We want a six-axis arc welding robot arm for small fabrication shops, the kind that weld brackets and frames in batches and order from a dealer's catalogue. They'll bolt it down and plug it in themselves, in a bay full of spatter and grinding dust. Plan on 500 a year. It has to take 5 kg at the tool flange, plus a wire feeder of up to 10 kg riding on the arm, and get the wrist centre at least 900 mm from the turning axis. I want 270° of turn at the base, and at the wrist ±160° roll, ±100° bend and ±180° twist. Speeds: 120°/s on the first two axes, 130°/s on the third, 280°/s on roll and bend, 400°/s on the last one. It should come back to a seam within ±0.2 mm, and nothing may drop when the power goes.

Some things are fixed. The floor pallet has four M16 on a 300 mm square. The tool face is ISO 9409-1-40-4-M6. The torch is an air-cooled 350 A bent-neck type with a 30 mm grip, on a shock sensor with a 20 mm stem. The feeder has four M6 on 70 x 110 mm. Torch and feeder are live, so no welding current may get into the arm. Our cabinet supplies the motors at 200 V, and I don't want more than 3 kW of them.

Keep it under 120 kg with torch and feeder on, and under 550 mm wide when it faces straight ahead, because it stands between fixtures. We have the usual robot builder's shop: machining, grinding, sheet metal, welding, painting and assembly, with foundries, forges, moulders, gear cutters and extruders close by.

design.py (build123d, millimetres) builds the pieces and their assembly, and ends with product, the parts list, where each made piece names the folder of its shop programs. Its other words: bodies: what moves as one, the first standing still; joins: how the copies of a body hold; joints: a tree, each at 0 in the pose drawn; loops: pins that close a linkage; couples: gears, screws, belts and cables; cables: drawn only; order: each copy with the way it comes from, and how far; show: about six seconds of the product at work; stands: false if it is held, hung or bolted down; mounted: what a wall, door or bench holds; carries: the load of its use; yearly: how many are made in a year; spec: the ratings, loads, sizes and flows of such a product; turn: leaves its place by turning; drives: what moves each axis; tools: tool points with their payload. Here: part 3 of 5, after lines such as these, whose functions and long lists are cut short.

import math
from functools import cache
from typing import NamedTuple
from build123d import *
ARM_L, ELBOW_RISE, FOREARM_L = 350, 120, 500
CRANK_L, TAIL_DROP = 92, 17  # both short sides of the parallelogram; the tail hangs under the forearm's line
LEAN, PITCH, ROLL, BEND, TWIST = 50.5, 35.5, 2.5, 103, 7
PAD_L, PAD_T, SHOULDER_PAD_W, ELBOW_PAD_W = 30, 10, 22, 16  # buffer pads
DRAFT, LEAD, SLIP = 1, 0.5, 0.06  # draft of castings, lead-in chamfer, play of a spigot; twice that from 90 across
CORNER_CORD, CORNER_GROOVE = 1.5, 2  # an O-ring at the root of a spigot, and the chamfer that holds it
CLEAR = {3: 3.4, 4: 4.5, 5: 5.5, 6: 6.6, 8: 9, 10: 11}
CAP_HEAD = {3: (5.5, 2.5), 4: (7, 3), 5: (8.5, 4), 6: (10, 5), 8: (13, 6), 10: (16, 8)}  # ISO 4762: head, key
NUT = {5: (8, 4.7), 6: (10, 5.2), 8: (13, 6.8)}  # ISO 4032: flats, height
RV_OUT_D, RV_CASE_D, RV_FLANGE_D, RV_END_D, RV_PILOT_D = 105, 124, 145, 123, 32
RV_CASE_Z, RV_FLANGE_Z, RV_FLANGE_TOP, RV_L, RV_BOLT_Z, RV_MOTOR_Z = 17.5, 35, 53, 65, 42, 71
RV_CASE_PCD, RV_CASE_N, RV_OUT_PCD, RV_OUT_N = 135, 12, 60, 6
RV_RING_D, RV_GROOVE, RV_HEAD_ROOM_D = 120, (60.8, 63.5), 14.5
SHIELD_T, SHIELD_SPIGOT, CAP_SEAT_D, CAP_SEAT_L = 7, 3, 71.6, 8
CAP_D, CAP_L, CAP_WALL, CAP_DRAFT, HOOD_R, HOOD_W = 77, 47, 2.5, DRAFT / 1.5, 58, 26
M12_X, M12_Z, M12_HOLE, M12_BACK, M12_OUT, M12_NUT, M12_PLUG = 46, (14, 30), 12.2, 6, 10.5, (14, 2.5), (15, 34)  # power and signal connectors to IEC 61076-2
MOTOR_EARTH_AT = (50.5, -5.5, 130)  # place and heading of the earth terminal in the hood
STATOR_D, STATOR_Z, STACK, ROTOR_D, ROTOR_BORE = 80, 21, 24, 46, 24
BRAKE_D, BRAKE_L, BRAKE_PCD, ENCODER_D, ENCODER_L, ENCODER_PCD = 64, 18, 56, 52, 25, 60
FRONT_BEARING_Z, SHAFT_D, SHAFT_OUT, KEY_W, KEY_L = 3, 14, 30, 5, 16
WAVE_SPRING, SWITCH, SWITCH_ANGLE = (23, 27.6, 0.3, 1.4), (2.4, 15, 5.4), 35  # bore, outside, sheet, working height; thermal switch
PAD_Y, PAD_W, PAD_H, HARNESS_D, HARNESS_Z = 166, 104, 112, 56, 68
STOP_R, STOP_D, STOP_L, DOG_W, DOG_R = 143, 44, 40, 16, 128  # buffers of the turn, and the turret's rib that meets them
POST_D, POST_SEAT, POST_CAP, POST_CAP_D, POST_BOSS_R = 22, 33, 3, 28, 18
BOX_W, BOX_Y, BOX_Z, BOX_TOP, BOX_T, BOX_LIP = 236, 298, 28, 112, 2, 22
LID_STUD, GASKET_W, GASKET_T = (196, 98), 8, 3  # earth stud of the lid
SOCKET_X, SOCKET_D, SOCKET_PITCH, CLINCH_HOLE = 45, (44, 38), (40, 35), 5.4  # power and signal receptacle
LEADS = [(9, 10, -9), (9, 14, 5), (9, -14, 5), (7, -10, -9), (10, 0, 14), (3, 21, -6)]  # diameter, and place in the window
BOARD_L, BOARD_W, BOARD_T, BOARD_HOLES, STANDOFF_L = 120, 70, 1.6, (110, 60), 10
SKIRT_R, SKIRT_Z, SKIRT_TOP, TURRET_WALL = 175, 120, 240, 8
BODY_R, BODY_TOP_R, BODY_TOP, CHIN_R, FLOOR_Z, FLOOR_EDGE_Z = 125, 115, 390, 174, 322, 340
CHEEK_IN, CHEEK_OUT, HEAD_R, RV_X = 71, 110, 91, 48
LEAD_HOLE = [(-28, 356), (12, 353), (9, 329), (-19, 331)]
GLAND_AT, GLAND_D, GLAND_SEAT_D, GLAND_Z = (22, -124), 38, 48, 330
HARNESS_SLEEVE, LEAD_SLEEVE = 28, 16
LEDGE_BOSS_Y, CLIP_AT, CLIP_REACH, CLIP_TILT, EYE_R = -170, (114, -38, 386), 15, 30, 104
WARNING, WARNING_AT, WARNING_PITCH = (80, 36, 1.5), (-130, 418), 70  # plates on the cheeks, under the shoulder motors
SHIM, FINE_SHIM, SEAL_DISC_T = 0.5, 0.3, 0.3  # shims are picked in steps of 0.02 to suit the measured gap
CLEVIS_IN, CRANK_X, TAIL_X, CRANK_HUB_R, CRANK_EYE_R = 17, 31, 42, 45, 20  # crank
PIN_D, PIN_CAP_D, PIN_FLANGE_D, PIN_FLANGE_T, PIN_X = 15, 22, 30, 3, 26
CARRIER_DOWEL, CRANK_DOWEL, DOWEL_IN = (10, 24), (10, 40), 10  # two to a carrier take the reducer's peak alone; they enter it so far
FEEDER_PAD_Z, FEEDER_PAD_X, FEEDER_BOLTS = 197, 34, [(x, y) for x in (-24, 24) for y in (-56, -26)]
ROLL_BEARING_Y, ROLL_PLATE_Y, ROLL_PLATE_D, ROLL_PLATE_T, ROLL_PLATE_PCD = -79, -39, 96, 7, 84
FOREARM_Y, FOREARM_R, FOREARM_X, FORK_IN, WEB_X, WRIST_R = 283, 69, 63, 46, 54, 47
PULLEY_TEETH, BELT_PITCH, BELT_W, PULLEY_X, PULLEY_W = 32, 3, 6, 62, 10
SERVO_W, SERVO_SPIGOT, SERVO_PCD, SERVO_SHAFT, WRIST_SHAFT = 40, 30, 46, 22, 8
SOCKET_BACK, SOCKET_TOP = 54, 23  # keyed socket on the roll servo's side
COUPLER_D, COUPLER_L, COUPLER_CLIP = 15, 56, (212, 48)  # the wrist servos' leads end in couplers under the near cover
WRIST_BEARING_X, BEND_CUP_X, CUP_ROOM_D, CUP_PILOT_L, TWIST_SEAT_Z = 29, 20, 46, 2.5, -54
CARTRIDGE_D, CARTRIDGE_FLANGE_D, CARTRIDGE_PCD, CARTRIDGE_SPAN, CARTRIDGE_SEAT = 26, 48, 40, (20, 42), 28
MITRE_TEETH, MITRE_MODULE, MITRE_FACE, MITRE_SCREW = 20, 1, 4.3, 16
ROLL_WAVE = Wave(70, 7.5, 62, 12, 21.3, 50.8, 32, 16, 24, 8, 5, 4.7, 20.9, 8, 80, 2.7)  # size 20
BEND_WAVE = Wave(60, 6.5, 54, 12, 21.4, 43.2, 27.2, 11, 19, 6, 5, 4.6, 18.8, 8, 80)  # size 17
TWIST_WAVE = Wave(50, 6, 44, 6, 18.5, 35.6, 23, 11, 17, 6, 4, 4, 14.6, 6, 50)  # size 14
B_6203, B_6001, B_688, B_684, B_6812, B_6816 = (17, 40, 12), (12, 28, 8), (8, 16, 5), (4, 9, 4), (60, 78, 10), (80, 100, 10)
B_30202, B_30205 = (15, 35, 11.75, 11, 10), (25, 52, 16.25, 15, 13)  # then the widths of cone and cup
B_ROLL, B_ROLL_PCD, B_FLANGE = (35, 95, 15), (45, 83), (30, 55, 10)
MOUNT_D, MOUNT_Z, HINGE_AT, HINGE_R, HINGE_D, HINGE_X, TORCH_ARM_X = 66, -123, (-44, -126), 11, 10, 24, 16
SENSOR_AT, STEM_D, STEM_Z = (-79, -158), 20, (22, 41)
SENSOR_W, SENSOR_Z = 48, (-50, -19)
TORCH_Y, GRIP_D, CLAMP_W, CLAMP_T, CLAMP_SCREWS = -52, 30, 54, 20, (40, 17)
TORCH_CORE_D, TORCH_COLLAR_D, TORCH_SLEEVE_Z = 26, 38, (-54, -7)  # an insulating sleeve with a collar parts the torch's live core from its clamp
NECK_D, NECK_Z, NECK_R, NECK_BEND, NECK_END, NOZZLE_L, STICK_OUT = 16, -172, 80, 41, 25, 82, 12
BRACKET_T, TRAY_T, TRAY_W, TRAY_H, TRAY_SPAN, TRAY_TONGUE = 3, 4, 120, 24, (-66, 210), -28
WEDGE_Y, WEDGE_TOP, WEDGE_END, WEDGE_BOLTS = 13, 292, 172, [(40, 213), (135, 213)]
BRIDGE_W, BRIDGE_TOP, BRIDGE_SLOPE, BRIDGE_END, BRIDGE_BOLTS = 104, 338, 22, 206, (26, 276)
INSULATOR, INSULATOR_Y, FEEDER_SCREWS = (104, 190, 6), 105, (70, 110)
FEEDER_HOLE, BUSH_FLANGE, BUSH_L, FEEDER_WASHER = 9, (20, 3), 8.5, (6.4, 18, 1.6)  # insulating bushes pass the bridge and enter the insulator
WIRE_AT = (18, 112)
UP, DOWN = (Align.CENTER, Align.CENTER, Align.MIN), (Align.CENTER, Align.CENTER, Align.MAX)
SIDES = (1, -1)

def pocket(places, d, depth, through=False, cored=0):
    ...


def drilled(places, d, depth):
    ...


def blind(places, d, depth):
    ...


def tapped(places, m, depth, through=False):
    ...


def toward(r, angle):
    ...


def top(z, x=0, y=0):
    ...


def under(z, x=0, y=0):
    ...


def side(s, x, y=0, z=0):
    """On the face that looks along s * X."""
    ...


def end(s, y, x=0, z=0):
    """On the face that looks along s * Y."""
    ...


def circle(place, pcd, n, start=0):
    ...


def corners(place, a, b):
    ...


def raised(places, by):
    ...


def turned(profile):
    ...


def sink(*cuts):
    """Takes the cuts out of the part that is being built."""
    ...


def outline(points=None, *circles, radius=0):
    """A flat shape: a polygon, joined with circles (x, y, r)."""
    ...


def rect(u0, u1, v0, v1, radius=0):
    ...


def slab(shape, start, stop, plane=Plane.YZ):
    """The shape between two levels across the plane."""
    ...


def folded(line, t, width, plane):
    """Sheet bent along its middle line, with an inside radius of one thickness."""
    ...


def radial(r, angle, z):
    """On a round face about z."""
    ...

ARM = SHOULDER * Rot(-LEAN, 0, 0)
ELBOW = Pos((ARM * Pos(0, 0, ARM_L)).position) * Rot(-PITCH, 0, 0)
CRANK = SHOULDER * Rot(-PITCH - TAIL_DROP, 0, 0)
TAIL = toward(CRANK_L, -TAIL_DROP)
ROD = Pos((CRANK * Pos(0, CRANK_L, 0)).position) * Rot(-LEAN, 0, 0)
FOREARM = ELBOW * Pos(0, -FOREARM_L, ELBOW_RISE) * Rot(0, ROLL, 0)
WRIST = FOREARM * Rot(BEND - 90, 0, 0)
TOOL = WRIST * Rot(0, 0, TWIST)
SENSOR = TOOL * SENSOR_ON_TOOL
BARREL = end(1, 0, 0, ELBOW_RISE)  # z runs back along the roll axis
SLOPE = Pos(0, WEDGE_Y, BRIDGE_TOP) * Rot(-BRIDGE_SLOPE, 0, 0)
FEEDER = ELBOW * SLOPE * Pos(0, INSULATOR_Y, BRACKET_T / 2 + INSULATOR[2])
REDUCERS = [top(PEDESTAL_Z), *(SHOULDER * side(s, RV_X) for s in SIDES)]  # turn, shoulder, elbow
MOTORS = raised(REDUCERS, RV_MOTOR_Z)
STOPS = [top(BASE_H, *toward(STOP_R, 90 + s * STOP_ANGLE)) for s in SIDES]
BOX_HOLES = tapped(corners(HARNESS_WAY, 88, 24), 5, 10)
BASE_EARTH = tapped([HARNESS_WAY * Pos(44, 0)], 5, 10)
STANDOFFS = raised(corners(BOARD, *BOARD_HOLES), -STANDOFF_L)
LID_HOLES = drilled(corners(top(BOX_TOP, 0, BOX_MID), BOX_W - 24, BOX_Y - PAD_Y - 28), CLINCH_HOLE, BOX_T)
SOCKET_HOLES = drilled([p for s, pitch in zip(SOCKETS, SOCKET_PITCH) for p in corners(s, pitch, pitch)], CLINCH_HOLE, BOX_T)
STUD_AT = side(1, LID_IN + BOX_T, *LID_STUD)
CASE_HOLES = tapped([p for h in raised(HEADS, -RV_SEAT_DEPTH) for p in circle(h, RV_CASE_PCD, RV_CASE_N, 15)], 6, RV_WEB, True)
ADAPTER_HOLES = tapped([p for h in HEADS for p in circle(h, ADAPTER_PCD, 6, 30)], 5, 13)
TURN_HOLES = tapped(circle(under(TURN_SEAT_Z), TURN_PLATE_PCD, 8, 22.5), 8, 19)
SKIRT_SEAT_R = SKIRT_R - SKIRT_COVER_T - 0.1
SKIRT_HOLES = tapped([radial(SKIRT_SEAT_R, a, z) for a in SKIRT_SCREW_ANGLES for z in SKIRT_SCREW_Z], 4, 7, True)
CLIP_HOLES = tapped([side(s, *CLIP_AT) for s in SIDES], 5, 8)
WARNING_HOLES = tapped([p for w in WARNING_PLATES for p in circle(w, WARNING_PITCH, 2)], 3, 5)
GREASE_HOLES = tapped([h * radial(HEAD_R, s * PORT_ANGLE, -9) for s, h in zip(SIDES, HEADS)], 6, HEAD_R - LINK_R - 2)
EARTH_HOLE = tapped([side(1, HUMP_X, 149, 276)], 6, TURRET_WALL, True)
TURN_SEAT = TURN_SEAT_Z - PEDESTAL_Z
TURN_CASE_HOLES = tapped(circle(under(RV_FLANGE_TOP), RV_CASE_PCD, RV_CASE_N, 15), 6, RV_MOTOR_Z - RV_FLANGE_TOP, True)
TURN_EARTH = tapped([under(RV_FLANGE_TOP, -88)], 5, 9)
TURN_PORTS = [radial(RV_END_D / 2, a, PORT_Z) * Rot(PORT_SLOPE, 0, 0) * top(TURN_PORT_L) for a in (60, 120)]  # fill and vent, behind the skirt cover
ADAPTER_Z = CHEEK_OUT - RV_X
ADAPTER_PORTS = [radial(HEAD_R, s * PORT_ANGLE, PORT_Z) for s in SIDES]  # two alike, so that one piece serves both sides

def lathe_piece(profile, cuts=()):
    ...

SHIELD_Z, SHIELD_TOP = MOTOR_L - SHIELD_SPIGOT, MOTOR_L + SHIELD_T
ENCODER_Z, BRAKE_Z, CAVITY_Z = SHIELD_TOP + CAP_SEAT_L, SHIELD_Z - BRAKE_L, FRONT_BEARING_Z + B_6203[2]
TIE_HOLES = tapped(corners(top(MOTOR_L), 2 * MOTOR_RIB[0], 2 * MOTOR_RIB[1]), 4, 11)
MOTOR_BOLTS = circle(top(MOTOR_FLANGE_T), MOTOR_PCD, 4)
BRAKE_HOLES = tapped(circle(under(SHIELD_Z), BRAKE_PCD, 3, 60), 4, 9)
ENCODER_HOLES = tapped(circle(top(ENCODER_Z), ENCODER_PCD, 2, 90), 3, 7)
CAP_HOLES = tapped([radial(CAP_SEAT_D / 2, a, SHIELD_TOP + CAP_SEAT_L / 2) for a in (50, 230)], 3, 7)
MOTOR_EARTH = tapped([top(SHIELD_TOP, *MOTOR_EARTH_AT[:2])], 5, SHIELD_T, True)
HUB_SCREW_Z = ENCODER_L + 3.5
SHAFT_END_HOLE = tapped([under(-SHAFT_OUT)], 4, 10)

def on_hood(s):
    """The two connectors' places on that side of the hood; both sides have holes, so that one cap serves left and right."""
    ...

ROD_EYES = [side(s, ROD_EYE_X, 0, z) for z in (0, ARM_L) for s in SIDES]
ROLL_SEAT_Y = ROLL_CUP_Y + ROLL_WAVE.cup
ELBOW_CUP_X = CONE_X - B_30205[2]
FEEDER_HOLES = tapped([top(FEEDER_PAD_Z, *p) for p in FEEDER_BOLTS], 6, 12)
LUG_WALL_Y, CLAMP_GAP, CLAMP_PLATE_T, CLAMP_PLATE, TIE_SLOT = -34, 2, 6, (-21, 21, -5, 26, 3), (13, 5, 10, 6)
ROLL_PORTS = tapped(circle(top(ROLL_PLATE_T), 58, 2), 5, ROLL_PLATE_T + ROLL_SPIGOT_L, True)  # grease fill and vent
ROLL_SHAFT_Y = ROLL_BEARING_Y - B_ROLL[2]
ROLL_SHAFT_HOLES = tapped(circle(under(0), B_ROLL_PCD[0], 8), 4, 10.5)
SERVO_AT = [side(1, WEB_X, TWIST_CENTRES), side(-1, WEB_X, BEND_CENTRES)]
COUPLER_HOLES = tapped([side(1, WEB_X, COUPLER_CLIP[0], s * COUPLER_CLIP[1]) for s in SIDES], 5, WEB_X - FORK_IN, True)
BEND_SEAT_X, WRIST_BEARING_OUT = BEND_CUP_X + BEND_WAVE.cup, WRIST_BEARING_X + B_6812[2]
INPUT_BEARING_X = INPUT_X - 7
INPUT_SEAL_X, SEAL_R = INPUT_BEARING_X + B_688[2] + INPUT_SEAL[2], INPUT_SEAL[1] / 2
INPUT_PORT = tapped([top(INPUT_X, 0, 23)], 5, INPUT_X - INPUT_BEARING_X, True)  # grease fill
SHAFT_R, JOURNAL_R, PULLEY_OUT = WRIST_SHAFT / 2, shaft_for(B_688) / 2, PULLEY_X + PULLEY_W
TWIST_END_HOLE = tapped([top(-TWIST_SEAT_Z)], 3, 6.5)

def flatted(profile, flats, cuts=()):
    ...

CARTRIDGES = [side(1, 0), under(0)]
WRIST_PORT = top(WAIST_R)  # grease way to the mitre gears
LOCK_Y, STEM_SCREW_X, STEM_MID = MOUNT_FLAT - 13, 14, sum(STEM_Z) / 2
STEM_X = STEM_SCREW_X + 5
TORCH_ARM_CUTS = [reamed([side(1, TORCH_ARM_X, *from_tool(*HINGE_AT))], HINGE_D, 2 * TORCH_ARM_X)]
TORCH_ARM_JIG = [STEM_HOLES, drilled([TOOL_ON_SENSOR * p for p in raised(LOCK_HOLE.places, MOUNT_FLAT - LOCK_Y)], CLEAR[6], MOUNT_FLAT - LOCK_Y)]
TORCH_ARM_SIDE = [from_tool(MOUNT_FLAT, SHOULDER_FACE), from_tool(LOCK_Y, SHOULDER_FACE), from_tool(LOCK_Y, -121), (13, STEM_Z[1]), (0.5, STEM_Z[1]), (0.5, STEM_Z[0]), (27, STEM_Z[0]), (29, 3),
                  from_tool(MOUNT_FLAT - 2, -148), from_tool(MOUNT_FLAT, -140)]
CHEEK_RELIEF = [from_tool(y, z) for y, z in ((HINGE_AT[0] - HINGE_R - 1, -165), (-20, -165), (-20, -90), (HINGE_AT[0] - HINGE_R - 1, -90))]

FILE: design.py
def make_torch_arm():
    with BuildPart() as arm:
        with BuildSketch(Plane.YZ) as profile:
            add(outline(TORCH_ARM_SIDE))
            fillet([v for v in profile.vertices() if min(math.dist((v.X, v.Y), TORCH_ARM_SIDE[k]) for k in (2, 6)) < 0.01], 5.2)
        extrude(amount=STEM_X, both=True)
        add([slab(outline(CHEEK_RELIEF), s * TORCH_ARM_X, s * 30) for s in SIDES], mode=Mode.SUBTRACT)
        with Locations(top(STEM_Z[0] - 1)):
            Cylinder(STEM_D / 2, STEM_Z[1] - STEM_Z[0] + 2, align=UP, mode=Mode.SUBTRACT)
        sink(*TORCH_ARM_CUTS, *TORCH_ARM_JIG)
    return arm.part


def half_clamp(width, thick, height, bore, gap, holes):
    """Half of a split clamp about z; it lies on the -y side."""
    with BuildPart() as clamp:
        extrude(rect(-width / 2, width / 2, -thick, -gap), height / 2, both=True)
        Cylinder(bore / 2, height, mode=Mode.SUBTRACT)
        sink(holes)
    return clamp.part


STEM_CAP_T = 16
STEM_CAP_HOLES = drilled([end(-1, -STEM_CAP_T, s * STEM_SCREW_X) for s in SIDES], CLEAR[5], STEM_CAP_T)
TORCH_CLAMP_HOLES = drilled(corners(end(-1, -CLAMP_T), *CLAMP_SCREWS), CLEAR[5], CLAMP_T)


def make_stem_cap():
    return half_clamp(2 * STEM_X, STEM_CAP_T, STEM_Z[1] - STEM_Z[0], STEM_D, 0.5, STEM_CAP_HOLES)


def make_torch_clamp():
    return half_clamp(CLAMP_W, CLAMP_T, SENSOR_Z[1] - SENSOR_Z[0], GRIP_D, 0.4, TORCH_CLAMP_HOLES)


# ================================================================ Feeder bracket
HALF_T = BRACKET_T / 2
TRAY_LINE = [(s * (TRAY_W - TRAY_T) / 2, FEEDER_PAD_Z + z) for s, z in ((-1, TRAY_H), (-1, TRAY_T / 2), (1, TRAY_T / 2), (1, TRAY_H))]
TRAY_PLANE = Plane.XZ.offset(-sum(TRAY_SPAN) / 2)
WEDGE_FOOT = FEEDER_PAD_Z + 5
WEDGE_LINE = [(0.5, WEDGE_Y + BRACKET_T), (TRAY_W / 2 + HALF_T, WEDGE_Y + BRACKET_T), (TRAY_W / 2 + HALF_T, WEDGE_END)]
WEDGE_PLANE = Plane.XY.offset((WEDGE_FOOT + WEDGE_TOP) / 2)
BRIDGE_DROP = (BRIDGE_END - WEDGE_Y) * math.tan(math.radians(BRIDGE_SLOPE))
TRAY_FLOOR = FEEDER_PAD_Z + TRAY_T
BRIDGE_LINE = [(WEDGE_Y, 262), (WEDGE_Y, BRIDGE_TOP), (BRIDGE_END, BRIDGE_TOP - BRIDGE_DROP), (BRIDGE_END, TRAY_FLOOR + HALF_T), (BRIDGE_END - 30, TRAY_FLOOR + HALF_T)]
WEDGE_BOLT_AT = [side(s, TRAY_W / 2 + BRACKET_T, *p) for s in SIDES for p in WEDGE_BOLTS]
FRONT_BOLT_AT = [end(-1, WEDGE_Y - HALF_T, s * BRIDGE_BOLTS[0], BRIDGE_BOLTS[1]) for s in SIDES]
FOOT_BOLT_AT = [under(FEEDER_PAD_Z, s * 30, BRIDGE_END - 19) for s in SIDES]
FEEDER_BOLT_AT = corners(SLOPE * under(-HALF_T, 0, INSULATOR_Y), *FEEDER_SCREWS)
TRAY_HOLES = drilled([*raised(FEEDER_HOLES.places, TRAY_T), *raised(WEDGE_BOLT_AT, -BRACKET_T), *FOOT_BOLT_AT], CLEAR[6], TRAY_T)
WEDGE_CUTS = [drilled(WEDGE_BOLT_AT[:2], CLEAR[6], BRACKET_T), drilled(raised(FRONT_BOLT_AT[:1], -BRACKET_T), CLEAR[8], BRACKET_T)]
BRIDGE_CUTS = [drilled(FRONT_BOLT_AT, CLEAR[8], BRACKET_T), drilled(raised(FOOT_BOLT_AT, -TRAY_T), CLEAR[6], BRACKET_T), drilled(FEEDER_BOLT_AT, FEEDER_HOLE, BRACKET_T)]
TONGUE_X, WEDGE_NOTCH = FEEDER_PAD_X + 4, (WEDGE_Y + 12, FEEDER_PAD_Z + TRAY_H + 1)
WEDGE_SLANT = [(WEDGE_Y + 14, WEDGE_TOP), (WEDGE_END, WEDGE_FOOT + 20), (WEDGE_END, WEDGE_TOP)]


def make_feeder_tray():
    with BuildPart() as tray:
        add(folded(TRAY_LINE, TRAY_T, TRAY_SPAN[1] - TRAY_SPAN[0], TRAY_PLANE))
        add([slab(rect(-90, TRAY_TONGUE, 150, 250), s * TONGUE_X, s * 70) for s in SIDES], mode=Mode.SUBTRACT)
        sink(TRAY_HOLES)
    return tray.part


def make_near_wedge():
    with BuildPart() as wedge:
        add(folded(WEDGE_LINE, BRACKET_T, WEDGE_TOP - WEDGE_FOOT, WEDGE_PLANE))
        add(slab(outline(WEDGE_SLANT), -70, 70), mode=Mode.SUBTRACT)
        add(slab(rect(0, WEDGE_NOTCH[0], WEDGE_FOOT, WEDGE_NOTCH[1]), -70, 70), mode=Mode.SUBTRACT)
        sink(*WEDGE_CUTS)
    return wedge.part


def make_far_wedge():
    with BuildPart() as wedge:
        mirror(make_near_wedge(), about=Plane.YZ)
    return wedge.part


def make_feeder_bridge():
    with BuildPart() as bridge:
        add(folded(BRIDGE_LINE, BRACKET_T, BRIDGE_W, Plane.YZ))
        sink(*BRIDGE_CUTS)
    return bridge.part


INSULATOR_R = 5
INSULATOR_HOLES = drilled(corners(top(0), *FEEDER_SCREWS), FEEDER_HOLE, INSULATOR[2])


def make_insulator():
    with BuildPart() as plate:
        with BuildSketch():
            RectangleRounded(*INSULATOR[:2], INSULATOR_R)
        extrude(amount=-INSULATOR[2])
        sink(INSULATOR_HOLES)
    return plate.part


# ================================================================ Bought parts
@cache
def make_screw(standard, m, length):
    """ISO 4762 cap screw, ISO 7380 button head or ISO 4026 set screw."""
    d, key = CAP_HEAD[m]
    tip = [(0, -length), (m / 2, -length, 0.1 * m)]
    head = {"ISO4762": [(m / 2, 0), (d / 2, 0), (d / 2, m, 0.1 * m), (0, m)],
            "ISO7380": [(m / 2, 0), (0.95 * m, 0), (0.95 * m, 0.08 * m), (0.86 * m, 0.22 * m), (0.65 * m, 0.42 * m), (0.39 * m, 0.55 * m), (0, 0.55 * m)],
            "ISO4026": [(m / 2, 0), (0, 0)]}[standard]
    key, depth = {"ISO4762": (key, 0.55 * m), "ISO7380": (0.62 * m, 0.33 * m), "ISO4026": (m / 2, m / 2)}[standard]
    with BuildPart() as screw:
        add(turned(tip + head))
        with BuildSketch(Plane.XY.offset(head[-1][1])):
            RegularPolygon(key / 2, 6, major_radius=False)
        extrude(amount=-depth, mode=Mode.SUBTRACT)
    return screw.part


def make_nut(m):
    return make_hexagon(NUT[m][0], m, NUT[m][1])


def make_tube(bore, outside, length):
    return turned([(bore / 2, 0), (outside / 2, 0), (outside / 2, length), (bore / 2, length)])


def make_dowel(d, length):
    return turned([(0, 0), (d / 2, 0, d / 10), (d / 2, length, d / 10), (0, length)])


def make_key():
    with BuildPart() as key:
        with BuildSketch(Plane.YZ):
            SlotOverall(KEY_L, KEY_W, rotation=90)
        extrude(amount=KEY_W)
    return key.part


BALL_TRACK, SMALL_TRACK = 1, 0.4  # its depth, drawn where the balls alone place a ring


def ball_track(r, w, depth):
    return [(r, 0), *([(r, w / 4), (r - depth, w / 4 + depth), (r - depth, 3 * w / 4 - depth), (r, 3 * w / 4)] if depth else []), (r, w)]


def make_inner_ring(size, track=0):
    d, od, w = size
    return turned([(d / 2, 0, 0.3), *ball_track((d + 0.32 * (od - d)) / 2, w, track), (d / 2, w, 0.3)])


def make_outer_ring(size, track=0):
    """With its balls and shields."""
    d, od, w = size
    return turned([(od / 2, 0, 0.3), (od / 2, w, 0.3), *ball_track((d + 0.32 * (od - d)) / 2 + (0.1 if track else 0.25), w, track)[::-1]])


def race(size, z):
    """Radius of a taper bearing's outer raceway."""
    return 0.41 * size[1] + z * math.tan(math.radians(13))


def make_taper_cup(size):
    return turned([(race(size, 0), 0), (size[1] / 2, 0, 0.6), (size[1] / 2, size[4]), (race(size, size[4]), size[4])])


def make_taper_cone(size):
    d, od, t, b, c = size
    return turned([(d / 2, t - b), (race(size, t - b) - 2, t - b), (race(size, 2) - 0.04, 2), (race(size, c - 1) - 0.04, c - 1), (0.38 * od, t - 1), (0.38 * od, t), (d / 2, t, 0.6)])


def make_crossed_ring(size, outer, cuts=()):
    d, od, w = size
    p, h, c = (d + od) / 4, 0.28 * w, w / 2
    if outer:
        return lathe_piece([(p + 0.25, 0), (od / 2, 0, 0.5), (od / 2, w, 0.5), (p + 0.25, w), (p + 0.25, c + h), (p + 0.25 + h, c), (p + 0.25, c - h)], cuts)
    return lathe_piece([(d / 2, 0, 0.5), (p - 0.25, 0), (p - 0.25, c - h), (p, c - h), (p + h, c), (p, c + h), (p - 0.25, c + h), (p - 0.25, w), (d / 2, w, 0.5)], cuts)


ROLL_OUTER_CUTS = [drilled(circle(top(B_ROLL[2]), B_ROLL_PCD[1], 8, 22.5), CLEAR[4], B_ROLL[2]), pocket(circle(top(B_ROLL[2]), B_ROLL_PCD[1], 8, 22.5), 8, 4.4)]
ROLL_INNER_CUTS = [drilled(ROLL_SHAFT_HOLES.places, CLEAR[4], B_ROLL[2]), pocket(ROLL_SHAFT_HOLES.places, 8, 4.4)]


def make_seal(size):
    d, od, w = size
    r, lip = od / 2, (od - d) / 2
    return turned([(d / 2 + 0.2 * lip, 0), (r, 0, 0.3), (r, w), (r - 0.25 * lip, w), (r - 0.25 * lip, 0.3 * w), (d / 2 + 0.4 * lip, 0.3 * w), (d / 2 + 0.4 * lip, 0.9 * w), (d / 2 + 0.1 * lip, 0.9 * w), (d / 2 - 0.1, 0.7 * w)])


def make_o_ring(bore, cord):
    with BuildPart() as ring:
        Torus((bore + cord) / 2, cord / 2)
    return ring.part


def make_corner_ring(d):
    """It lies in the chamfer of a bore of that size, whose mouth is at z = 0."""
    return top(-CORNER_GROOVE * (1 - math.sqrt(0.5))) * make_o_ring(d, CORNER_CORD)


def make_buffer_pad(width):
    with BuildPart() as pad:
        Box(width, PAD_L, PAD_T, align=UP)
        chamfer(pad.edges().group_by(Axis.Z)[-1], 1)
    return pad.part


def make_insulating_bush():
    bore, (d, t) = FEEDER_WASHER[0] / 2 - 0.1, BUSH_FLANGE
    return turned([(bore, -BUSH_L), (FEEDER_HOLE / 2 - 0.1, -BUSH_L, LEAD), (FEEDER_HOLE / 2 - 0.1, 0), (d / 2, 0), (d / 2, t), (bore, t)])


def make_box_gasket():
    """It lies inside the lid's flap, on the tray's cut edge."""
    half, high = (BOX_Y - PAD_Y) / 2, BOX_TOP - BOX_Z - BOX_T
    with BuildPart() as gasket:
        with BuildSketch():
            add(rect(-half, half, 0, high))
            add(rect(GASKET_W - half, half - GASKET_W, GASKET_W, high), mode=Mode.SUBTRACT)
        extrude(amount=-GASKET_T)
    return gasket.part


def make_sealing_disc(size):
    """It is clamped behind a taper bearing's cone, and its rim rides on the cup."""
    d, od, t, b, c = size
    return turned([(d / 2 + 0.05, t), (0.4 * od, t), (od / 2 - 0.6, c), (od / 2 - 0.2, c), (0.4 * od + 0.1, t + SEAL_DISC_T), (d / 2 + 0.05, t + SEAL_DISC_T)])


def make_wave_spring():
    bore, outside, t, high = WAVE_SPRING
    rim = lambda d: Edge.make_spline([(*toward(d / 2, a), (high - t) * (1 + math.cos(math.radians(3 * a))) / 2) for a in range(0, 360, 10)], periodic=True)
    with BuildPart() as spring:
        extrude(Face.make_surface_from_curves(rim(bore), rim(outside)), t, dir=(0, 0, 1))
    return spring.part


def make_thermal_switch():
    with BuildPart() as switch:
        Box(*SWITCH, align=(Align.MIN, Align.CENTER, Align.MIN))
    return switch.part


def make_clinch_nut():
    return turned([(2, -0.9), (CLINCH_HOLE / 2, -0.9), (CLINCH_HOLE / 2, 0), (3.95, 0), (3.95, 2), (2, 2)])


TERMINAL_T, TERMINAL_L = 0.75, 17


def make_ring_terminal():
    with BuildPart() as terminal:
        extrude(outline([(0, -1.4), (9, -1.4), (9, 1.4), (0, 1.4)], (0, 0, 4)), TERMINAL_T)
        add(side(1, 7, 0, 2.4) * make_tube(2.8, 4.3, TERMINAL_L - 7))
        sink(drilled([top(TERMINAL_T)], 5.3, TERMINAL_T))
    return terminal.part


def keyway(z0, z1):
    with Locations((SHAFT_D / 2, 0, (z0 + z1) / 2)):
        Box(4.6, KEY_W, z1 - z0, mode=Mode.SUBTRACT)


def make_reducer_case():
    return lathe_piece([(48.1, RV_CASE_Z + 0.2), (RV_CASE_D / 2, RV_CASE_Z + 0.2, 1), (RV_CASE_D / 2, RV_FLANGE_Z), (RV_FLANGE_D / 2, RV_FLANGE_Z), (RV_FLANGE_D / 2, RV_FLANGE_TOP), (RV_END_D / 2, RV_FLANGE_TOP),
                        (RV_END_D / 2, RV_GROOVE[0]), (RV_RING_D / 2, RV_GROOVE[0]), (RV_RING_D / 2, RV_GROOVE[1]), (RV_END_D / 2, RV_GROOVE[1]),
                        (RV_END_D / 2, RV_L, 1), (52.1, RV_L), (52.1, RV_FLANGE_TOP), (48.1, RV_FLANGE_TOP)], [drilled(circle(top(RV_FLANGE_TOP), RV_CASE_PCD, RV_CASE_N, 15), CLEAR[6], RV_FLANGE_TOP - RV_FLANGE_Z)])


def make_reducer_carrier():
    bolts = circle(top(RV_L - 2), RV_OUT_PCD, RV_OUT_N)
    return lathe_piece([(RV_PILOT_D / 2, 0, LEAD), (RV_OUT_D / 2, 0, 1), (RV_OUT_D / 2, RV_CASE_Z), (48, RV_CASE_Z), (48, RV_FLANGE_TOP + 0.1), (52, RV_FLANGE_TOP + 0.1), (52, RV_L - 2), (13, RV_L - 2), (13, 8), (0, 8), (0, 6), (RV_PILOT_D / 2, 6)],
                       [drilled(bolts, CLEAR[8], RV_L), pocket(bolts, RV_HEAD_ROOM_D, RV_L - 2 - RV_BOLT_Z),
                        blind(circle(under(0), RV_OUT_PCD, 2, 90), CARRIER_DOWEL[0], DOWEL_IN + 1)])  # reamed in our shop, through a jig


def make_input_gear():
    """On the motor's zero; it is drawn up to the shaft's end."""
    with BuildPart() as gear:
        add(turned([(CLEAR[4] / 2, -SHAFT_OUT - 6), (12, -SHAFT_OUT - 6, 1), (12, -8, 1), (SHAFT_D / 2, -8, LEAD), (SHAFT_D / 2, -SHAFT_OUT), (CLEAR[4] / 2, -SHAFT_OUT)]))
        keyway(-SHAFT_OUT + 2, -8)
    return gear.part


def make_stator():
    r, bore = STATOR_D / 2 - 0.025, ROTOR_D / 2 + 0.6
    return turned([(bore + 1, -4.5, 1), (r - 3.5, -4.5, 1.5), (r - 3.5, 0), (r, 0), (r, STACK), (r - 3.5, STACK), (r - 3.5, STACK + 4.5, 1.5), (bore + 1, STACK + 4.5, 1), (bore + 1, STACK), (bore, STACK), (bore, 0), (bore + 1, 0)])


def make_rotor():
    return make_tube(ROTOR_BORE, ROTOR_D, STACK)


def make_brake_body():
    holes = circle(under(0), BRAKE_PCD, 3, 60)
    return lathe_piece([(12.5, 0), (BRAKE_D / 2, 0, LEAD), (BRAKE_D / 2, BRAKE_L), (16, BRAKE_L), (16, BRAKE_L - 2), (25, BRAKE_L - 2), (25, BRAKE_L - 6), (12.5, BRAKE_L - 6)], [drilled(holes, CLEAR[4], BRAKE_L), pocket(holes, 7.4, 4.5)])


def make_brake_disc():
    with BuildPart() as disc:
        add(turned([(SHAFT_D / 2, 1, LEAD), (12, 1), (12, BRAKE_L - 5.9), (24.5, BRAKE_L - 5.9), (24.5, BRAKE_L - 2.1), (12, BRAKE_L - 2.1), (12, BRAKE_L - 1), (SHAFT_D / 2, BRAKE_L - 1)]))
        keyway(0, BRAKE_L)
    return disc.part


def make_encoder_case():
    with BuildPart() as case:
        add(turned([(4.5, 0), (ENCODER_D / 2 - 2, 0), (ENCODER_D / 2, 2), (ENCODER_D / 2, ENCODER_L, 1), (8.1, ENCODER_L), (8.1, 16), (12.1, 16), (12.1, 10), (8.1, 10), (8.1, 3), (4.5, 3)]))
        with BuildSketch():
            SlotOverall(ENCODER_PCD + 7, 12, rotation=90)
            Circle(9, mode=Mode.SUBTRACT)
        extrude(amount=2)
        add(slab(rect(ENCODER_D / 2 - 1, ENCODER_D / 2 + 3, -5, 5), 16, 22, Plane.XY))  # header for 5 V, serial pair and backup
        sink(drilled(raised(ENCODER_HOLES.places, 2 - ENCODER_Z), CLEAR[3], 2))
    return case.part


ENCODER_HUB_HOLE = tapped([radial(8, 0, HUB_SCREW_Z)], 3, 8, True)


def make_encoder_hub():
    return lathe_piece([(4, 3.1), (8, 3.1), (8, 10.1), (12, 10.1), (12, 15.9), (8, 15.9), (8, ENCODER_L + 7), (4, ENCODER_L + 7)], [ENCODER_HUB_HOLE])


def make_hood_plug():
    r = M12_HOLE / 2
    return turned([(0, -CAP_WALL - 1.5), (r - 0.3, -CAP_WALL - 1.5), (r + 0.5, -CAP_WALL - 0.1), (r, -CAP_WALL - 0.1), (r, 0), (r + 1.5, 0), (r + 1.5, 2, 1), (0, 2)])


def make_m12_socket(keys):
    """It is put through the wall from behind; the angles of its keys are its coding."""
    with BuildPart() as socket:
        add(turned([(0, -CAP_WALL - M12_BACK), (7, -CAP_WALL - M12_BACK, 1), (7, -CAP_WALL), (6, -CAP_WALL), (6, M12_OUT, LEAD), (4.5, M12_OUT), (4.5, 3), (0, 3)]))
        for angle in keys:
            with Locations(top(3, *toward(4.4, angle))):
                Cylinder(0.7, M12_OUT - 4, align=UP)
    return socket.part


def make_m12_plug(cable_d):
    (d, length), r = M12_PLUG, cable_d / 2 + 1
    return turned([(6, M12_NUT[1] + 1), (d / 2, M12_NUT[1] + 1, LEAD), (d / 2, 14), (d / 2 - 1, 14), (d / 2 - 1, 24), (r, length), (0, length), (0, M12_OUT), (6, M12_OUT)])


def make_coupler():
    """Plug and socket, mated."""
    r, h = COUPLER_D / 2, COUPLER_L / 2
    return turned([(0, -h), (r - 3, -h), (r, 8 - h), (r, 8), (r - 1, 8), (r - 1, 9), (r, 9), (r, h - 8), (r - 3, h), (0, h)])


def make_gland():
    r, bore, grip = GLAND_D / 2, HARNESS_SLEEVE / 2, GLAND_Z - FLOOR_Z + TURRET_WALL
    return turned([(bore, -grip - 4), (r - 0.5, -grip - 4), (r + 1.5, -grip - 0.1), (r, -grip - 0.1), (r, 0), (r + 8, 0), (r + 8, 5, 2), (r + 3, 7), (r + 2, 22, 1), (bore, 22)])


def make_entry_grommet():
    """It is split, and grips each lead."""
    r = HARNESS_D / 2
    return lathe_piece([(0, -12), (r + 0.5, -12, 1), (r + 0.5, 0), (r + 4, 0), (r + 4, 3, 1), (0, 3)], [drilled([top(3, x, -z)], d, 15) for d, x, z in LEADS])


def make_lead_liner():
    with BuildPart() as liner:
        with BuildSketch(Plane.YZ):
            add(hole := outline(LEAD_HOLE, radius=4))
            add(offset(hole, -1.5, mode=Mode.PRIVATE), mode=Mode.SUBTRACT)
        extrude(amount=4, both=True)
    return liner.part


def make_hexagon(flats, bore, length):
    with BuildPart() as nut:
        with BuildSketch():
            RegularPolygon(flats / 2, 6, major_radius=False)
            Circle(bore / 2, mode=Mode.SUBTRACT)
        extrude(amount=length)
    return nut.part


def make_lid_gland():
    with BuildPart() as gland:
        add(turned([(4, -8), (8, -8, 0.8), (8, 5), (9.5, 5), (9.5, 22, 3), (4, 22)]))
        add(make_hexagon(20, 8, 5))
    return gland.part


def make_circular_spline(w):
    return lathe_piece([(0.501 * w.pitch_d, 0), (w.od / 2, 0, LEAD), (w.od / 2, w.width, LEAD), (0.501 * w.pitch_d, w.width)], [drilled(circle(top(w.width), w.pcd, w.screws), 3.5, w.width)])


def cup_floor(w):
    return round(0.084 * w.pitch_d, 1)


def make_flexspline(w):
    r, t, low, b = 0.4965 * w.pitch_d, 0.012 * w.pitch_d, -w.cup, w.boss / 2
    return lathe_piece([(w.bore / 2, low), (b, low), (b, low + t / 2), (r - 4 * t, low + t / 2), (r - t / 2, low + 4 * t), (r - t / 2, -t), (r, 0), (r, w.width), (r - 1.5 * t, w.width), (r - 1.5 * t, low + 4.5 * t),
                        (r - 4.5 * t, low + 1.5 * t), (b, low + 1.5 * t), (b, low + cup_floor(w)), (w.bore / 2, low + cup_floor(w))], [drilled(circle(top(low + cup_floor(w)), w.boss_pcd, w.boss_screws), CLEAR[w.boss_m], cup_floor(w))])


def hub_screw(w):
    return tapped([radial(w.hub_d / 2, 0, w.width + w.hub / 2)], 3, w.hub_d / 2, True)


def make_wave_generator(w):
    r, race_r = 0.475 * w.pitch_d, 0.41 * w.pitch_d
    bore = [(w.shaft / 2, w.floor), (CLEAR[3] / 2, w.floor), (CLEAR[3] / 2, 0)] if w.floor else [(w.shaft / 2, 0)]
    return lathe_piece([*bore, (r, 0), (r, w.width - 0.3), (race_r + 1, w.width - 0.3), (race_r + 1, w.width / 2), (race_r - 1, w.width / 2), (race_r - 1, w.width - 0.3), (w.hub_d / 2, w.width - 0.3),
                        (w.hub_d / 2, w.width + w.hub), (w.shaft / 2, w.width + w.hub)], [hub_screw(w)])


SERVO_HOLES = tapped(circle(top(0), SERVO_PCD, 4, 45), 4, 10.5)
SERVO_END_HOLE = tapped([top(SERVO_SHAFT)], 3, 7)
ROLL_SERVO_L, WRIST_SERVO_L = 118, 96


def make_servo_case(length, socket):
    """With a socket on its side, or else with a lead out of its tail."""
    with BuildPart() as case:
        with BuildSketch():
            RectangleRounded(SERVO_W, SERVO_W, 3)
        extrude(amount=-length + 22)
        Cylinder(SERVO_W / 2 - 1, length, align=DOWN)
        Cylinder(SERVO_SPIGOT / 2, 2, align=UP)
        if socket:
            add(slab(rect(-7, 7, SERVO_W / 2 - 1, SOCKET_TOP), -SOCKET_BACK - 11, -SOCKET_BACK + 11, Plane.XY))
        add(turned([(0, 2), (SHAFT_R + 0.05, 2), (SHAFT_R + 0.05, -15), (10.3, -15), (10.3, -55), (0, -55)]), mode=Mode.SUBTRACT)
        sink(SERVO_HOLES)
    return case.part


def make_servo_shaft():
    return flatted([(0, -54.9), (10, -54.9), (10, -15.1), (SHAFT_R, -15.1), (SHAFT_R, SERVO_SHAFT, LEAD), (0, SERVO_SHAFT)], [(WRIST_SHAFT, 8, SERVO_SHAFT - 2)], [SERVO_END_HOLE])


PULLEY_R = PULLEY_TEETH * BELT_PITCH / (2 * math.pi)
PULLEY_SCREW = tapped([radial(PULLEY_R, 0, PULLEY_W / 2)], 3, PULLEY_R, True)

def make_pulley():
    with BuildPart() as pulley:
        with BuildSketch():
            Circle(PULLEY_R - 0.381)
            with PolarLocations(PULLEY_R - 0.381, PULLEY_TEETH):
                Polygon((0.2, 1.2), (-0.9, 0.85), (-1.28, 0.4), (-1.28, -0.4), (-0.9, -0.85), (0.2, -1.2), align=None, mode=Mode.SUBTRACT)
        extrude(amount=PULLEY_W)
        with Locations(top(0), top(PULLEY_W - 1.2)):
            Cylinder(PULLEY_R + 1.7, 1.2, align=UP)
        Cylinder(SHAFT_R, PULLEY_W, align=UP, mode=Mode.SUBTRACT)
        sink(PULLEY_SCREW)
    return pulley.part


def make_belt(centres):
    half = centres + math.pi * PULLEY_R

    def along(s, h):
        s, second = s % half, s % (2 * half) >= half
        x, y = toward(PULLEY_R + h, 90 - math.degrees(max(s - centres, 0) / PULLEY_R))
        x += min(s, centres)
        return (centres - x, -y) if second else (x, y)

    tooth = [(-1.05, -0.39), (-0.45, -1.5), (0.45, -1.5), (1.05, -0.39)]
    with BuildPart() as belt:
        with BuildSketch():
            with Locations((centres / 2, 0)):
                SlotCenterToCenter(centres, 2 * PULLEY_R + 1.6)
            add(outline([along((k + 0.5) * BELT_PITCH + u, h + 0.03) for k in range(round(2 * half / BELT_PITCH)) for u, h in tooth]), mode=Mode.SUBTRACT)
        extrude(amount=BELT_W / 2, both=True)
    return belt.part


MITRE_HOLE = tapped([radial(8, 0, MITRE_SCREW)], 3, 8, True)


def make_mitre_gear():
    """Straight teeth on a pitch cone of 45 degrees, with its apex on the origin."""
    m, cone = MITRE_MODULE, MITRE_TEETH * MITRE_MODULE / math.sqrt(2)
    inv = lambda r: math.tan(a := math.acos(min(1, cone * math.cos(math.radians(20)) / r))) - a
    half = lambda h: ((math.pi * m / 2 - 0.1) / (2 * cone) + inv(cone) - inv(cone + h)) * math.sqrt(2)
    on_back = lambda h: ((cone + h) / math.sqrt(2), (cone - h) / math.sqrt(2))
    heights = [-1.6 * m, -0.8 * m, -0.4 * m, 0, 0.5 * m, 0.95 * m]
    flank = [(s * half(h) * on_back(h)[0], h) for s in SIDES for h in heights[::s]]
    heel = Wire.make_polygon([(on_back(h)[0], y, on_back(h)[1]) for y, h in flank])
    f, root = 1 - MITRE_FACE / cone, on_back(-1.25 * m)
    toe = Wire.make_polygon([Vector(on_back(h)[0], y, on_back(h)[1]) * f for y, h in flank])
    with BuildPart() as gear:
        add(turned([(SHAFT_R, 8.6), (root[0] * f - 0.7, 8.6), (root[0] * f, root[1] * f), root, (8, 12.4), (8, CARTRIDGE_SPAN[0] - 0.8), (5, CARTRIDGE_SPAN[0] - 0.8), (5, CARTRIDGE_SPAN[0]), (SHAFT_R, CARTRIDGE_SPAN[0])]))
        tooth = Solid.make_loft([heel, toe], ruled=True)
        with PolarLocations(0, MITRE_TEETH):
            add(tooth)
        sink(MITRE_HOLE)
    return gear.part


def make_eye_bolt():
    """DIN 580 M10."""
    with BuildPart() as eye:
        add(turned([(0, -17), (5, -17, 0.8), (5, 0), (12.5, 0), (12.5, 3), (8, 9), (0, 9)]))
        with Locations(Pos(0, 0, 23) * Rot(0, 90, 0)):
            Torus(17.5, 4.8)
    return eye.part


def make_grease_nipple():
    """DIN 71412 A, M6."""
    with BuildPart() as nipple:
        add(turned([(1, -5.5), (3, -5.5, 0.5), (3, 3), (2.3, 4), (2.3, 6), (3.25, 7.5), (2.2, 10), (1, 10)]))
        with BuildSketch():
            RegularPolygon(3.5, 6, major_radius=False)
            Circle(1, mode=Mode.SUBTRACT)
        extrude(amount=3)
    return nipple.part


def make_cable_clip(d):
    with BuildPart() as clip:
        with BuildSketch(Plane.XZ):
            with Locations((-CLIP_REACH, d / 2 + 1)):
                Circle(d / 2 + 1)
                Circle(d / 2, mode=Mode.SUBTRACT)
            add(rect(-CLIP_REACH, 6, 0, 1))
        extrude(amount=6, both=True)
        sink(drilled([top(1)], CLEAR[5], 1))
    return clip.part


def make_receptacle(d, pitch, rings):
    """Square-flange receptacle to MIL-DTL-5015, keyed, with so many contacts on each ring."""
    with BuildPart() as socket:
        with BuildSketch():
            RectangleRounded(pitch + 11, pitch + 11, 4)
        extrude(amount=3)
        add(turned([(0, -14), (d / 2 - 0.5, -14, 1), (d / 2 - 0.5, 22, 1), (d / 2 - 3, 22), (d / 2 - 3, 8), (0, 8)]))
        with Locations((0, d / 2 - 3.5, 15)):
            Box(3, 3, 14)
        for ring, count in enumerate(rings):
            with Locations(top(8)), PolarLocations(5 * ring, count):
                Cylinder(0.8, 10, align=UP)
        sink(drilled(corners(top(3), pitch, pitch), CLEAR[4], 3))
    return socket.part


CLAMP_MID = sum(SENSOR_Z) / 2
SENSOR_HOLES = tapped(corners(end(-1, TORCH_Y + CLAMP_T, 0, CLAMP_MID), *CLAMP_SCREWS), 5, 12)


def make_sensor_body():
    h, front = SENSOR_W / 2, TORCH_Y + CLAMP_T
    with BuildPart() as body:
        add(slab(outline([(-h, front), (h, front), (h, 8), (12, 20), (-12, 20), (-h, 8)]), *SENSOR_Z, Plane.XY))
        add(slab(rect(-h - 1, h + 1, front + 2, 16, 3), SENSOR_Z[0] - 6, SENSOR_Z[0], Plane.XY))
        add(turned([(0, SENSOR_Z[1]), (STEM_D / 2, SENSOR_Z[1]), (STEM_D / 2, STEM_Z[1], LEAD), (0, STEM_Z[1])]))
        with Locations(top(SENSOR_Z[0] - 6, 0, -5)), GridLocations(38, 30, 2, 2):
            Cylinder(3.5, 3, align=DOWN)
        sink(SENSOR_HOLES)
    return body.part


def make_sensor_boot():
    z = SENSOR_Z[1]
    return turned([(STEM_D / 2, z), (20, z), (20, z + 4), (22.5, z + 4), (22.5, z + 12), (20.5, z + 12), (20.5, z + 15), (23, z + 17), (22, z + 21), (14, z + 27), (13, z + 38), (STEM_D / 2, z + 38)])


TORCH_TOP, NUT_Z = 80, (-72, -56)
TORCH_ELBOW = Pos(0, NECK_R, NECK_Z) * Rot(NECK_BEND, 0, 0) * Pos(0, -NECK_R, 0)
NOZZLE = TORCH_ELBOW * top(-NECK_END)


def make_torch_body():
    r, (low, high) = TORCH_CORE_D / 2, TORCH_SLEEVE_Z
    return turned([(3, NUT_Z[1]), (14, NUT_Z[1]), (14, low), (r, low), (r, high), (18, high, 1), (18, -3), (16.5, -2), (16.5, 45), (14, TORCH_TOP, 1), (3, TORCH_TOP)])


def make_torch_sleeve():
    """It comes on the torch, and keeps the welding current out of the wrist."""
    r, (low, high), collar = TORCH_CORE_D / 2, TORCH_SLEEVE_Z, SENSOR_Z[0] - 0.5
    return turned([(r, low), (TORCH_COLLAR_D / 2, low, 1), (TORCH_COLLAR_D / 2, collar), (GRIP_D / 2, collar), (GRIP_D / 2, high), (r, high)])


def make_torch_nut():
    with BuildPart() as nut:
        with BuildSketch(Plane.XY.offset(NUT_Z[0])):
            RegularPolygon(12.5, 6, major_radius=False, rotation=10)
            Circle(NECK_D / 2, mode=Mode.SUBTRACT)
        extrude(amount=NUT_Z[1] - NUT_Z[0])
    return nut.part


def make_torch_neck():
    with BuildPart() as neck:
        with BuildLine(Plane.YZ):
            Line((0, NUT_Z[1]), (0, NECK_Z))
            RadiusArc((0, NECK_Z), (TORCH_ELBOW.position.Y, TORCH_ELBOW.position.Z), -NECK_R)
            Line((TORCH_ELBOW.position.Y, TORCH_ELBOW.position.Z), (NOZZLE.position.Y, NOZZLE.position.Z))
        with BuildSketch(Plane.XY.offset(NUT_Z[1])):
            Circle(NECK_D / 2)
            Circle(3, mode=Mode.SUBTRACT)
        sweep()
    return neck.part


def make_nozzle():
    """Insulator, gas nozzle and contact tip, with the wire's end."""
    L = NOZZLE_L
    with BuildPart() as nozzle:
        add(turned([(3, 0), (9.5, 0, 0.5), (9.5, -12), (9, -12), (9, -13), (10, -13), (10, -34), (10.6, -35), (10, -37), (10, 22 - L), (8, -L), (6.5, -L), (8, 22 - L), (8, -30), (3, -30)]))
        add(turned([(0, -29), (3.5, -29), (3.5, 6 - L), (2, 1 - L), (0.6, 1 - L), (0.6, -L - STICK_OUT), (0, -L - STICK_OUT)]))
    return nozzle.part


FEEDER_FEET = tapped(corners(under(0), *FEEDER_SCREWS), 6, 16, True)
WIRE_X, WIRE_Z = WIRE_AT
OUTLET_Y, CONNECTOR_L = -68, 165


def make_feeder():
    """Base, gas valve, gear case, motor, feed rolls and pressure lever."""
    with BuildPart() as feeder:
        add(slab(rect(-46, 46, -88, 88, 6), 0, 16, Plane.XY))
        add(slab(outline([(-60, 15), (84, 15), (84, 95), (40, 136), (OUTLET_Y, 136), (OUTLET_Y, 88), (-60, 74)], radius=8), -20, WIRE_X + 12))
        add(side(-1, 19, 20, 66) * turned([(0, 0), (46, 0), (46, 30, 3), (36, 30), (36, 105, 5), (0, 105)]))
        add(slab(outline([(-118, 10), (-70, 10), (-70, 46), (-118, 46)], radius=4), -16, 16))
        add(side(1, WIRE_X + 12, -5, 86) * turned([(0, 0), (22, 0), (22, 14, 2), (8, 14), (8, 22, 1), (0, 22)]))
        add(side(1, WIRE_X + 12, -12, 126) * turned([(0, 0), (15, 0), (15, 14, 2), (5, 14), (5, 18), (0, 18)]))
        add(side(1, WIRE_X + 12, 40, 48) * turned([(0, 0), (30, 0), (30, 12, 4), (0, 12)]))
        add(Pos(WIRE_X + 2, -44, 128) * Rot(9, 0, 0) * turned([(0, 0), (6, 0), (6, 32), (13, 32), (13, 42), (11, 42), (14, 98, 3), (0, 98)]))
        add(end(1, 80, WIRE_X, 56) * turned([(0, 0), (10, 0), (10, 20), (6, 22), (6, 45), (0, 45)]))
        sink(FEEDER_FEET, pocket([end(-1, OUTLET_Y, WIRE_X - 8, WIRE_Z)], 20, 20))
    return feeder.part


def make_torch_connector():
    """The torch cable's plug in its moulded case; z runs out of the feeder."""
    with BuildPart() as plug:
        with BuildSketch():
            RectangleRounded(32, 34, 6)
        with BuildSketch(Plane.XY.offset(CONNECTOR_L * 0.6)):
            RectangleRounded(38, 42, 7)
        with BuildSketch(Plane.XY.offset(CONNECTOR_L)):
            RectangleRounded(32, 36, 8)
        loft(ruled=True)
        Cylinder(10, 20, align=DOWN)
        sink(pocket([side(1, 21, 0, z) for z in (28, CONNECTOR_L - 28)], 7, 7))
    return plug.part


# ================================================================ Where the copies stand
def on(frame, places, by=0):
    return [frame * p for p in raised(places, by)]


def on_each(frames, places, by=0):
    return [p for f in frames for p in on(f, places, by)]


BOTH = [side(s, 0) for s in SIDES]
MOTOR_AT = [MOTORS[0] * Rot(0, 0, 90), *MOTORS[1:]]
CARRIER_AT = [REDUCERS[0], ARM * side(1, RV_X), CRANK * side(-1, RV_X) * Rot(0, 0, 30)]
CARRIER_DOWEL_AT = on_each(CARRIER_AT[:2], circle(top(0), RV_OUT_PCD, 2, 90), DOWEL_IN - CARRIER_DOWEL[1])
CRANK_DOWEL_AT = on(CARRIER_AT[2], circle(top(0), RV_OUT_PCD, 2, 90), DOWEL_IN - CRANK_DOWEL[1])
PIN_AT = [CRANK * Pos(0, CRANK_L, 0), ELBOW * Pos(0, *TAIL)]
TRUNNION_AT = [ARM * Pos(0, 0, ARM_L) * side(s, 0) * Rot(0, 0, 90 - 90 * s) for s in SIDES]
ROLL_SPLINE_AT = ELBOW * BARREL * top(ROLL_SEAT_Y)
ROLL_SHAFT_AT = FOREARM * end(-1, FOREARM_L + ROLL_SHAFT_Y)
ROLL_CUP_AT = FOREARM * end(1, FOREARM_L + ROLL_SEAT_Y)
ROLL_SERVO_AT = ELBOW * end(-1, ROLL_PLATE_Y + ROLL_PLATE_T, 0, ELBOW_RISE)
ROLL_WAVE_AT = ROLL_SPLINE_AT
HALF_TURN = Rot(0, 0, 180)
SERVOS_AT = on(FOREARM, SERVO_AT)
HALF_TOOTH = 180 / PULLEY_TEETH
CROSS_AT, BEND_SHAFT_AT = (FOREARM * b * Rot(0, 0, HALF_TOOTH) for b in BOTH)
TWIST_SHAFT_AT = WRIST * under(0) * Rot(0, 0, 180 / MITRE_TEETH - HALF_TOOTH + BEND - 90)
BEND_SPLINE_AT, BEND_CUP_AT, BEND_WAVE_AT = FOREARM * side(-1, BEND_SEAT_X), WRIST * side(-1, BEND_SEAT_X) * Rot(0, 0, 30), BEND_SHAFT_AT * top(BEND_SEAT_X)
TWIST_SPLINE_AT, TWIST_CUP_AT, TWIST_WAVE_AT = WRIST * top(TWIST_SEAT_Z), TOOL * top(TWIST_SEAT_Z), TWIST_SHAFT_AT * under(-TWIST_SEAT_Z)
PULLEY_AT = [*raised(SERVOS_AT, PULLEY_X - WEB_X), *raised([CROSS_AT, BEND_SHAFT_AT], PULLEY_X)]
COVER_AT = [FOREARM * side(s, FOREARM_X) for s in SIDES]
SHELL_AT = [ELBOW * BARREL * Rot(0, 0, a) for a in (0, 180)]
TORCH = SENSOR * Pos(0, TORCH_Y, 0)
CONNECTOR_AT = FEEDER * end(-1, OUTLET_Y, WIRE_X - 8, WIRE_Z)
CARTRIDGE_AT = on(WRIST, CARTRIDGES)
SMALL_BEARING_AT = [*on_each(CARTRIDGE_AT, [top(CARTRIDGE_SPAN[0]), top(CARTRIDGE_SPAN[1] - B_688[2])]), FOREARM * side(-1, INPUT_BEARING_X)]
ROD_BEARING_AT = on(ROD, ROD_EYES, -B_30202[2])
ELBOW_BEARING_AT = on(ELBOW, BOTH, ELBOW_CUP_X)
ROLL_BEARING_AT = ELBOW * end(-1, ROLL_BEARING_Y, 0, ELBOW_RISE)
CAP_AT, WIRED_SIDES = raised(MOTOR_AT, SHIELD_TOP), (1, -1, 1)
POWER_AT, SIGNAL_AT = zip(*(on(cap, on_hood(s)) for cap, s in zip(CAP_AT, WIRED_SIDES)))
BLIND_AT = [p for cap, s in zip(CAP_AT, WIRED_SIDES) for p in on(cap, on_hood(-s))]
ROLL_PLATE_AT, INPUT_PLATE_AT = ELBOW * BARREL * top(ROLL_PLATE_Y), FOREARM * side(-1, 0)
INPUT_SEAL_AT = [CARTRIDGE_AT[0] * under(CARTRIDGE_SPAN[1] - B_688[2]), INPUT_PLATE_AT * under(INPUT_SEAL_X)]
COUPLER_CLIP_AT = [FOREARM * p * Rot(0, 0, 90 * s) for s, p in zip(SIDES, COUPLER_HOLES.places)]
COUPLER_AT = [p * Pos(-CLIP_REACH, 0, COUPLER_D / 2 + 1) * Rot(90 * s, 0, 0) for s, p in zip(SIDES, COUPLER_CLIP_AT)]
CARRIER_BOLT_AT = on_each(CARRIER_AT, circle(top(RV_BOLT_Z), RV_OUT_PCD, RV_OUT_N))
CLINCH_AT = [p * under(-BOX_T) for p in LID_HOLES.places + SOCKET_HOLES.places]
TERMINAL_AT = [BASE_EARTH.places[0] * top(BOX_T), REDUCERS[0] * TURN_EARTH.places[0] * Rot(0, 0, -120), STUD_AT * under(-BOX_T),
               *on_each(MOTOR_AT, [MOTOR_EARTH.places[0] * Rot(0, 0, MOTOR_EARTH_AT[2])])]
PLUG_AT = [REDUCERS[0] * TURN_PORTS[1] * top(-1.5), *on_each(REDUCERS[1:], ADAPTER_PORTS, -0.5), *on(ROLL_PLATE_AT, ROLL_PORTS.places), *on(INPUT_PLATE_AT, INPUT_PORT.places), WRIST * WRIST_PORT * top(-0.5)]
NIPPLE_AT = [*GREASE_HOLES.places, REDUCERS[0] * TURN_PORTS[0]]
SWITCH_AT = [m * Rot(0, 0, SWITCH_ANGLE) * top(STATOR_Z + STACK, STATOR_D / 2 - 3.5) for m in MOTOR_AT]
CLAMP_AT = ELBOW * end(-1, LUG_WALL_Y + CLAMP_GAP + CLAMP_PLATE_T)
TWIST_END_AT = TWIST_SHAFT_AT * TWIST_END_HOLE.places[0]


def wave_screws(spline, cup, w):
    return circle(spline * top(w.width), w.pcd, w.screws), circle(cup * top(cup_floor(w) - w.cup), w.boss_pcd, w.boss_screws)


def on_flat(shaft, d, z, length):
    """A set screw whose tip bears on the shaft's flat."""
    return shaft * radial(d / 2 - 0.5 + length, 0, z)


ROLL_SCREWS, BEND_SCREWS, TWIST_SCREWS = wave_screws(ROLL_SPLINE_AT, ROLL_CUP_AT, ROLL_WAVE), wave_screws(BEND_SPLINE_AT, BEND_CUP_AT, BEND_WAVE), wave_screws(TWIST_SPLINE_AT, TWIST_CUP_AT, TWIST_WAVE)
# Cap screws are class 12.9, and all but the earth screws go in with medium thread-locker, which also seals the threads that open into grease
# Carrier and crank bolts seat on the carriers' steel, and are tightened to 37 N m
# Anaerobic flange sealant, laid round every hole, closes the grease rooms at the faces that have no O-ring: each carrier's output face, the crank hub's face on the crank,
# both bolted faces of the roll bearing, the roll servo's flange and the retainer
CAP, BUTTON, SET = "ISO4762", "ISO7380", "ISO4026"
SCREWS = {
    "Stop screw": (CAP, 8, 90, raised(STOPS, STOP_L + POST_CAP)),
    "Box screw": (CAP, 5, 10, raised(BOX_HOLES.places, BOX_T)),
    "Base earth screw": (CAP, 5, 10, raised(TERMINAL_AT[:1], TERMINAL_T)),
    "Plate earth screw": (CAP, 5, 8, raised(TERMINAL_AT[1:2], TERMINAL_T)),
    "Lid earth screw": (CAP, 5, 16, raised(TERMINAL_AT[2:3], TERMINAL_T)),
    "Motor earth screw": (CAP, 5, 6, raised(TERMINAL_AT[3:], TERMINAL_T)),
    "Lid screw": (BUTTON, 4, 8, raised(LID_HOLES.places, BOX_T)),
    "Receptacle screw": (BUTTON, 4, 8, raised(SOCKET_HOLES.places, 3)),
    "Standoff screw": (BUTTON, 3, 6, [p * under(-BOX_T) for p in STANDOFFS]),
    "Board screw": (BUTTON, 3, 6, raised(STANDOFFS, STANDOFF_L + BOARD_T)),
    "Case screw": (CAP, 6, 30, [*on(REDUCERS[0], TURN_CASE_HOLES.places, RV_FLANGE_TOP - RV_FLANGE_Z), *raised(CASE_HOLES.places, RV_FLANGE_TOP - RV_FLANGE_Z)]),
    "Carrier bolt": (CAP, 8, 55, CARRIER_BOLT_AT[:-RV_OUT_N]),
    "Crank bolt": (CAP, 8, 70, CARRIER_BOLT_AT[-RV_OUT_N:]),
    "Turn plate screw": (CAP, 8, 30, raised(TURN_HOLES.places, TURN_SEAT - RV_FLANGE_TOP)),
    "Adapter screw": (CAP, 5, 20, raised(ADAPTER_HOLES.places, RV_MOTOR_Z - ADAPTER_Z)),
    "Motor screw": (CAP, 6, 16, on_each(MOTOR_AT, MOTOR_BOLTS)),
    "Shield screw": (CAP, 4, 12, on_each(MOTOR_AT, TIE_HOLES.places, SHIELD_T - 4)),
    "Brake screw": (CAP, 4, 20, on_each(MOTOR_AT, BRAKE_HOLES.places, BRAKE_L - 4.5)),
    "Encoder screw": (CAP, 3, 8, on_each(MOTOR_AT, ENCODER_HOLES.places, 2)),
    "Cap screw": (BUTTON, 3, 8, on_each(MOTOR_AT, CAP_HOLES.places, (CAP_D - CAP_SEAT_D) / 2)),
    "Gear screw": (CAP, 4, 14, on_each(MOTOR_AT, SHAFT_END_HOLE.places, 6)),
    "Skirt screw": (BUTTON, 4, 8, raised(SKIRT_HOLES.places, SKIRT_R - SKIRT_SEAT_R)),
    "Clip screw": (CAP, 5, 8, raised(CLIP_HOLES.places, 1)),
    "Warning screw": (BUTTON, 3, 6, raised(WARNING_HOLES.places, WARNING[2])),
    "Earth screw": (CAP, 6, 8, EARTH_HOLE.places),
    "Crank pin screw": (CAP, 6, 20, on(PIN_AT[0], BOTH, CRANK_X + PIN_FLANGE_T)),
    "Tail pin screw": (CAP, 6, 30, on(PIN_AT[1], BOTH, TAIL_X + PIN_FLANGE_T)),
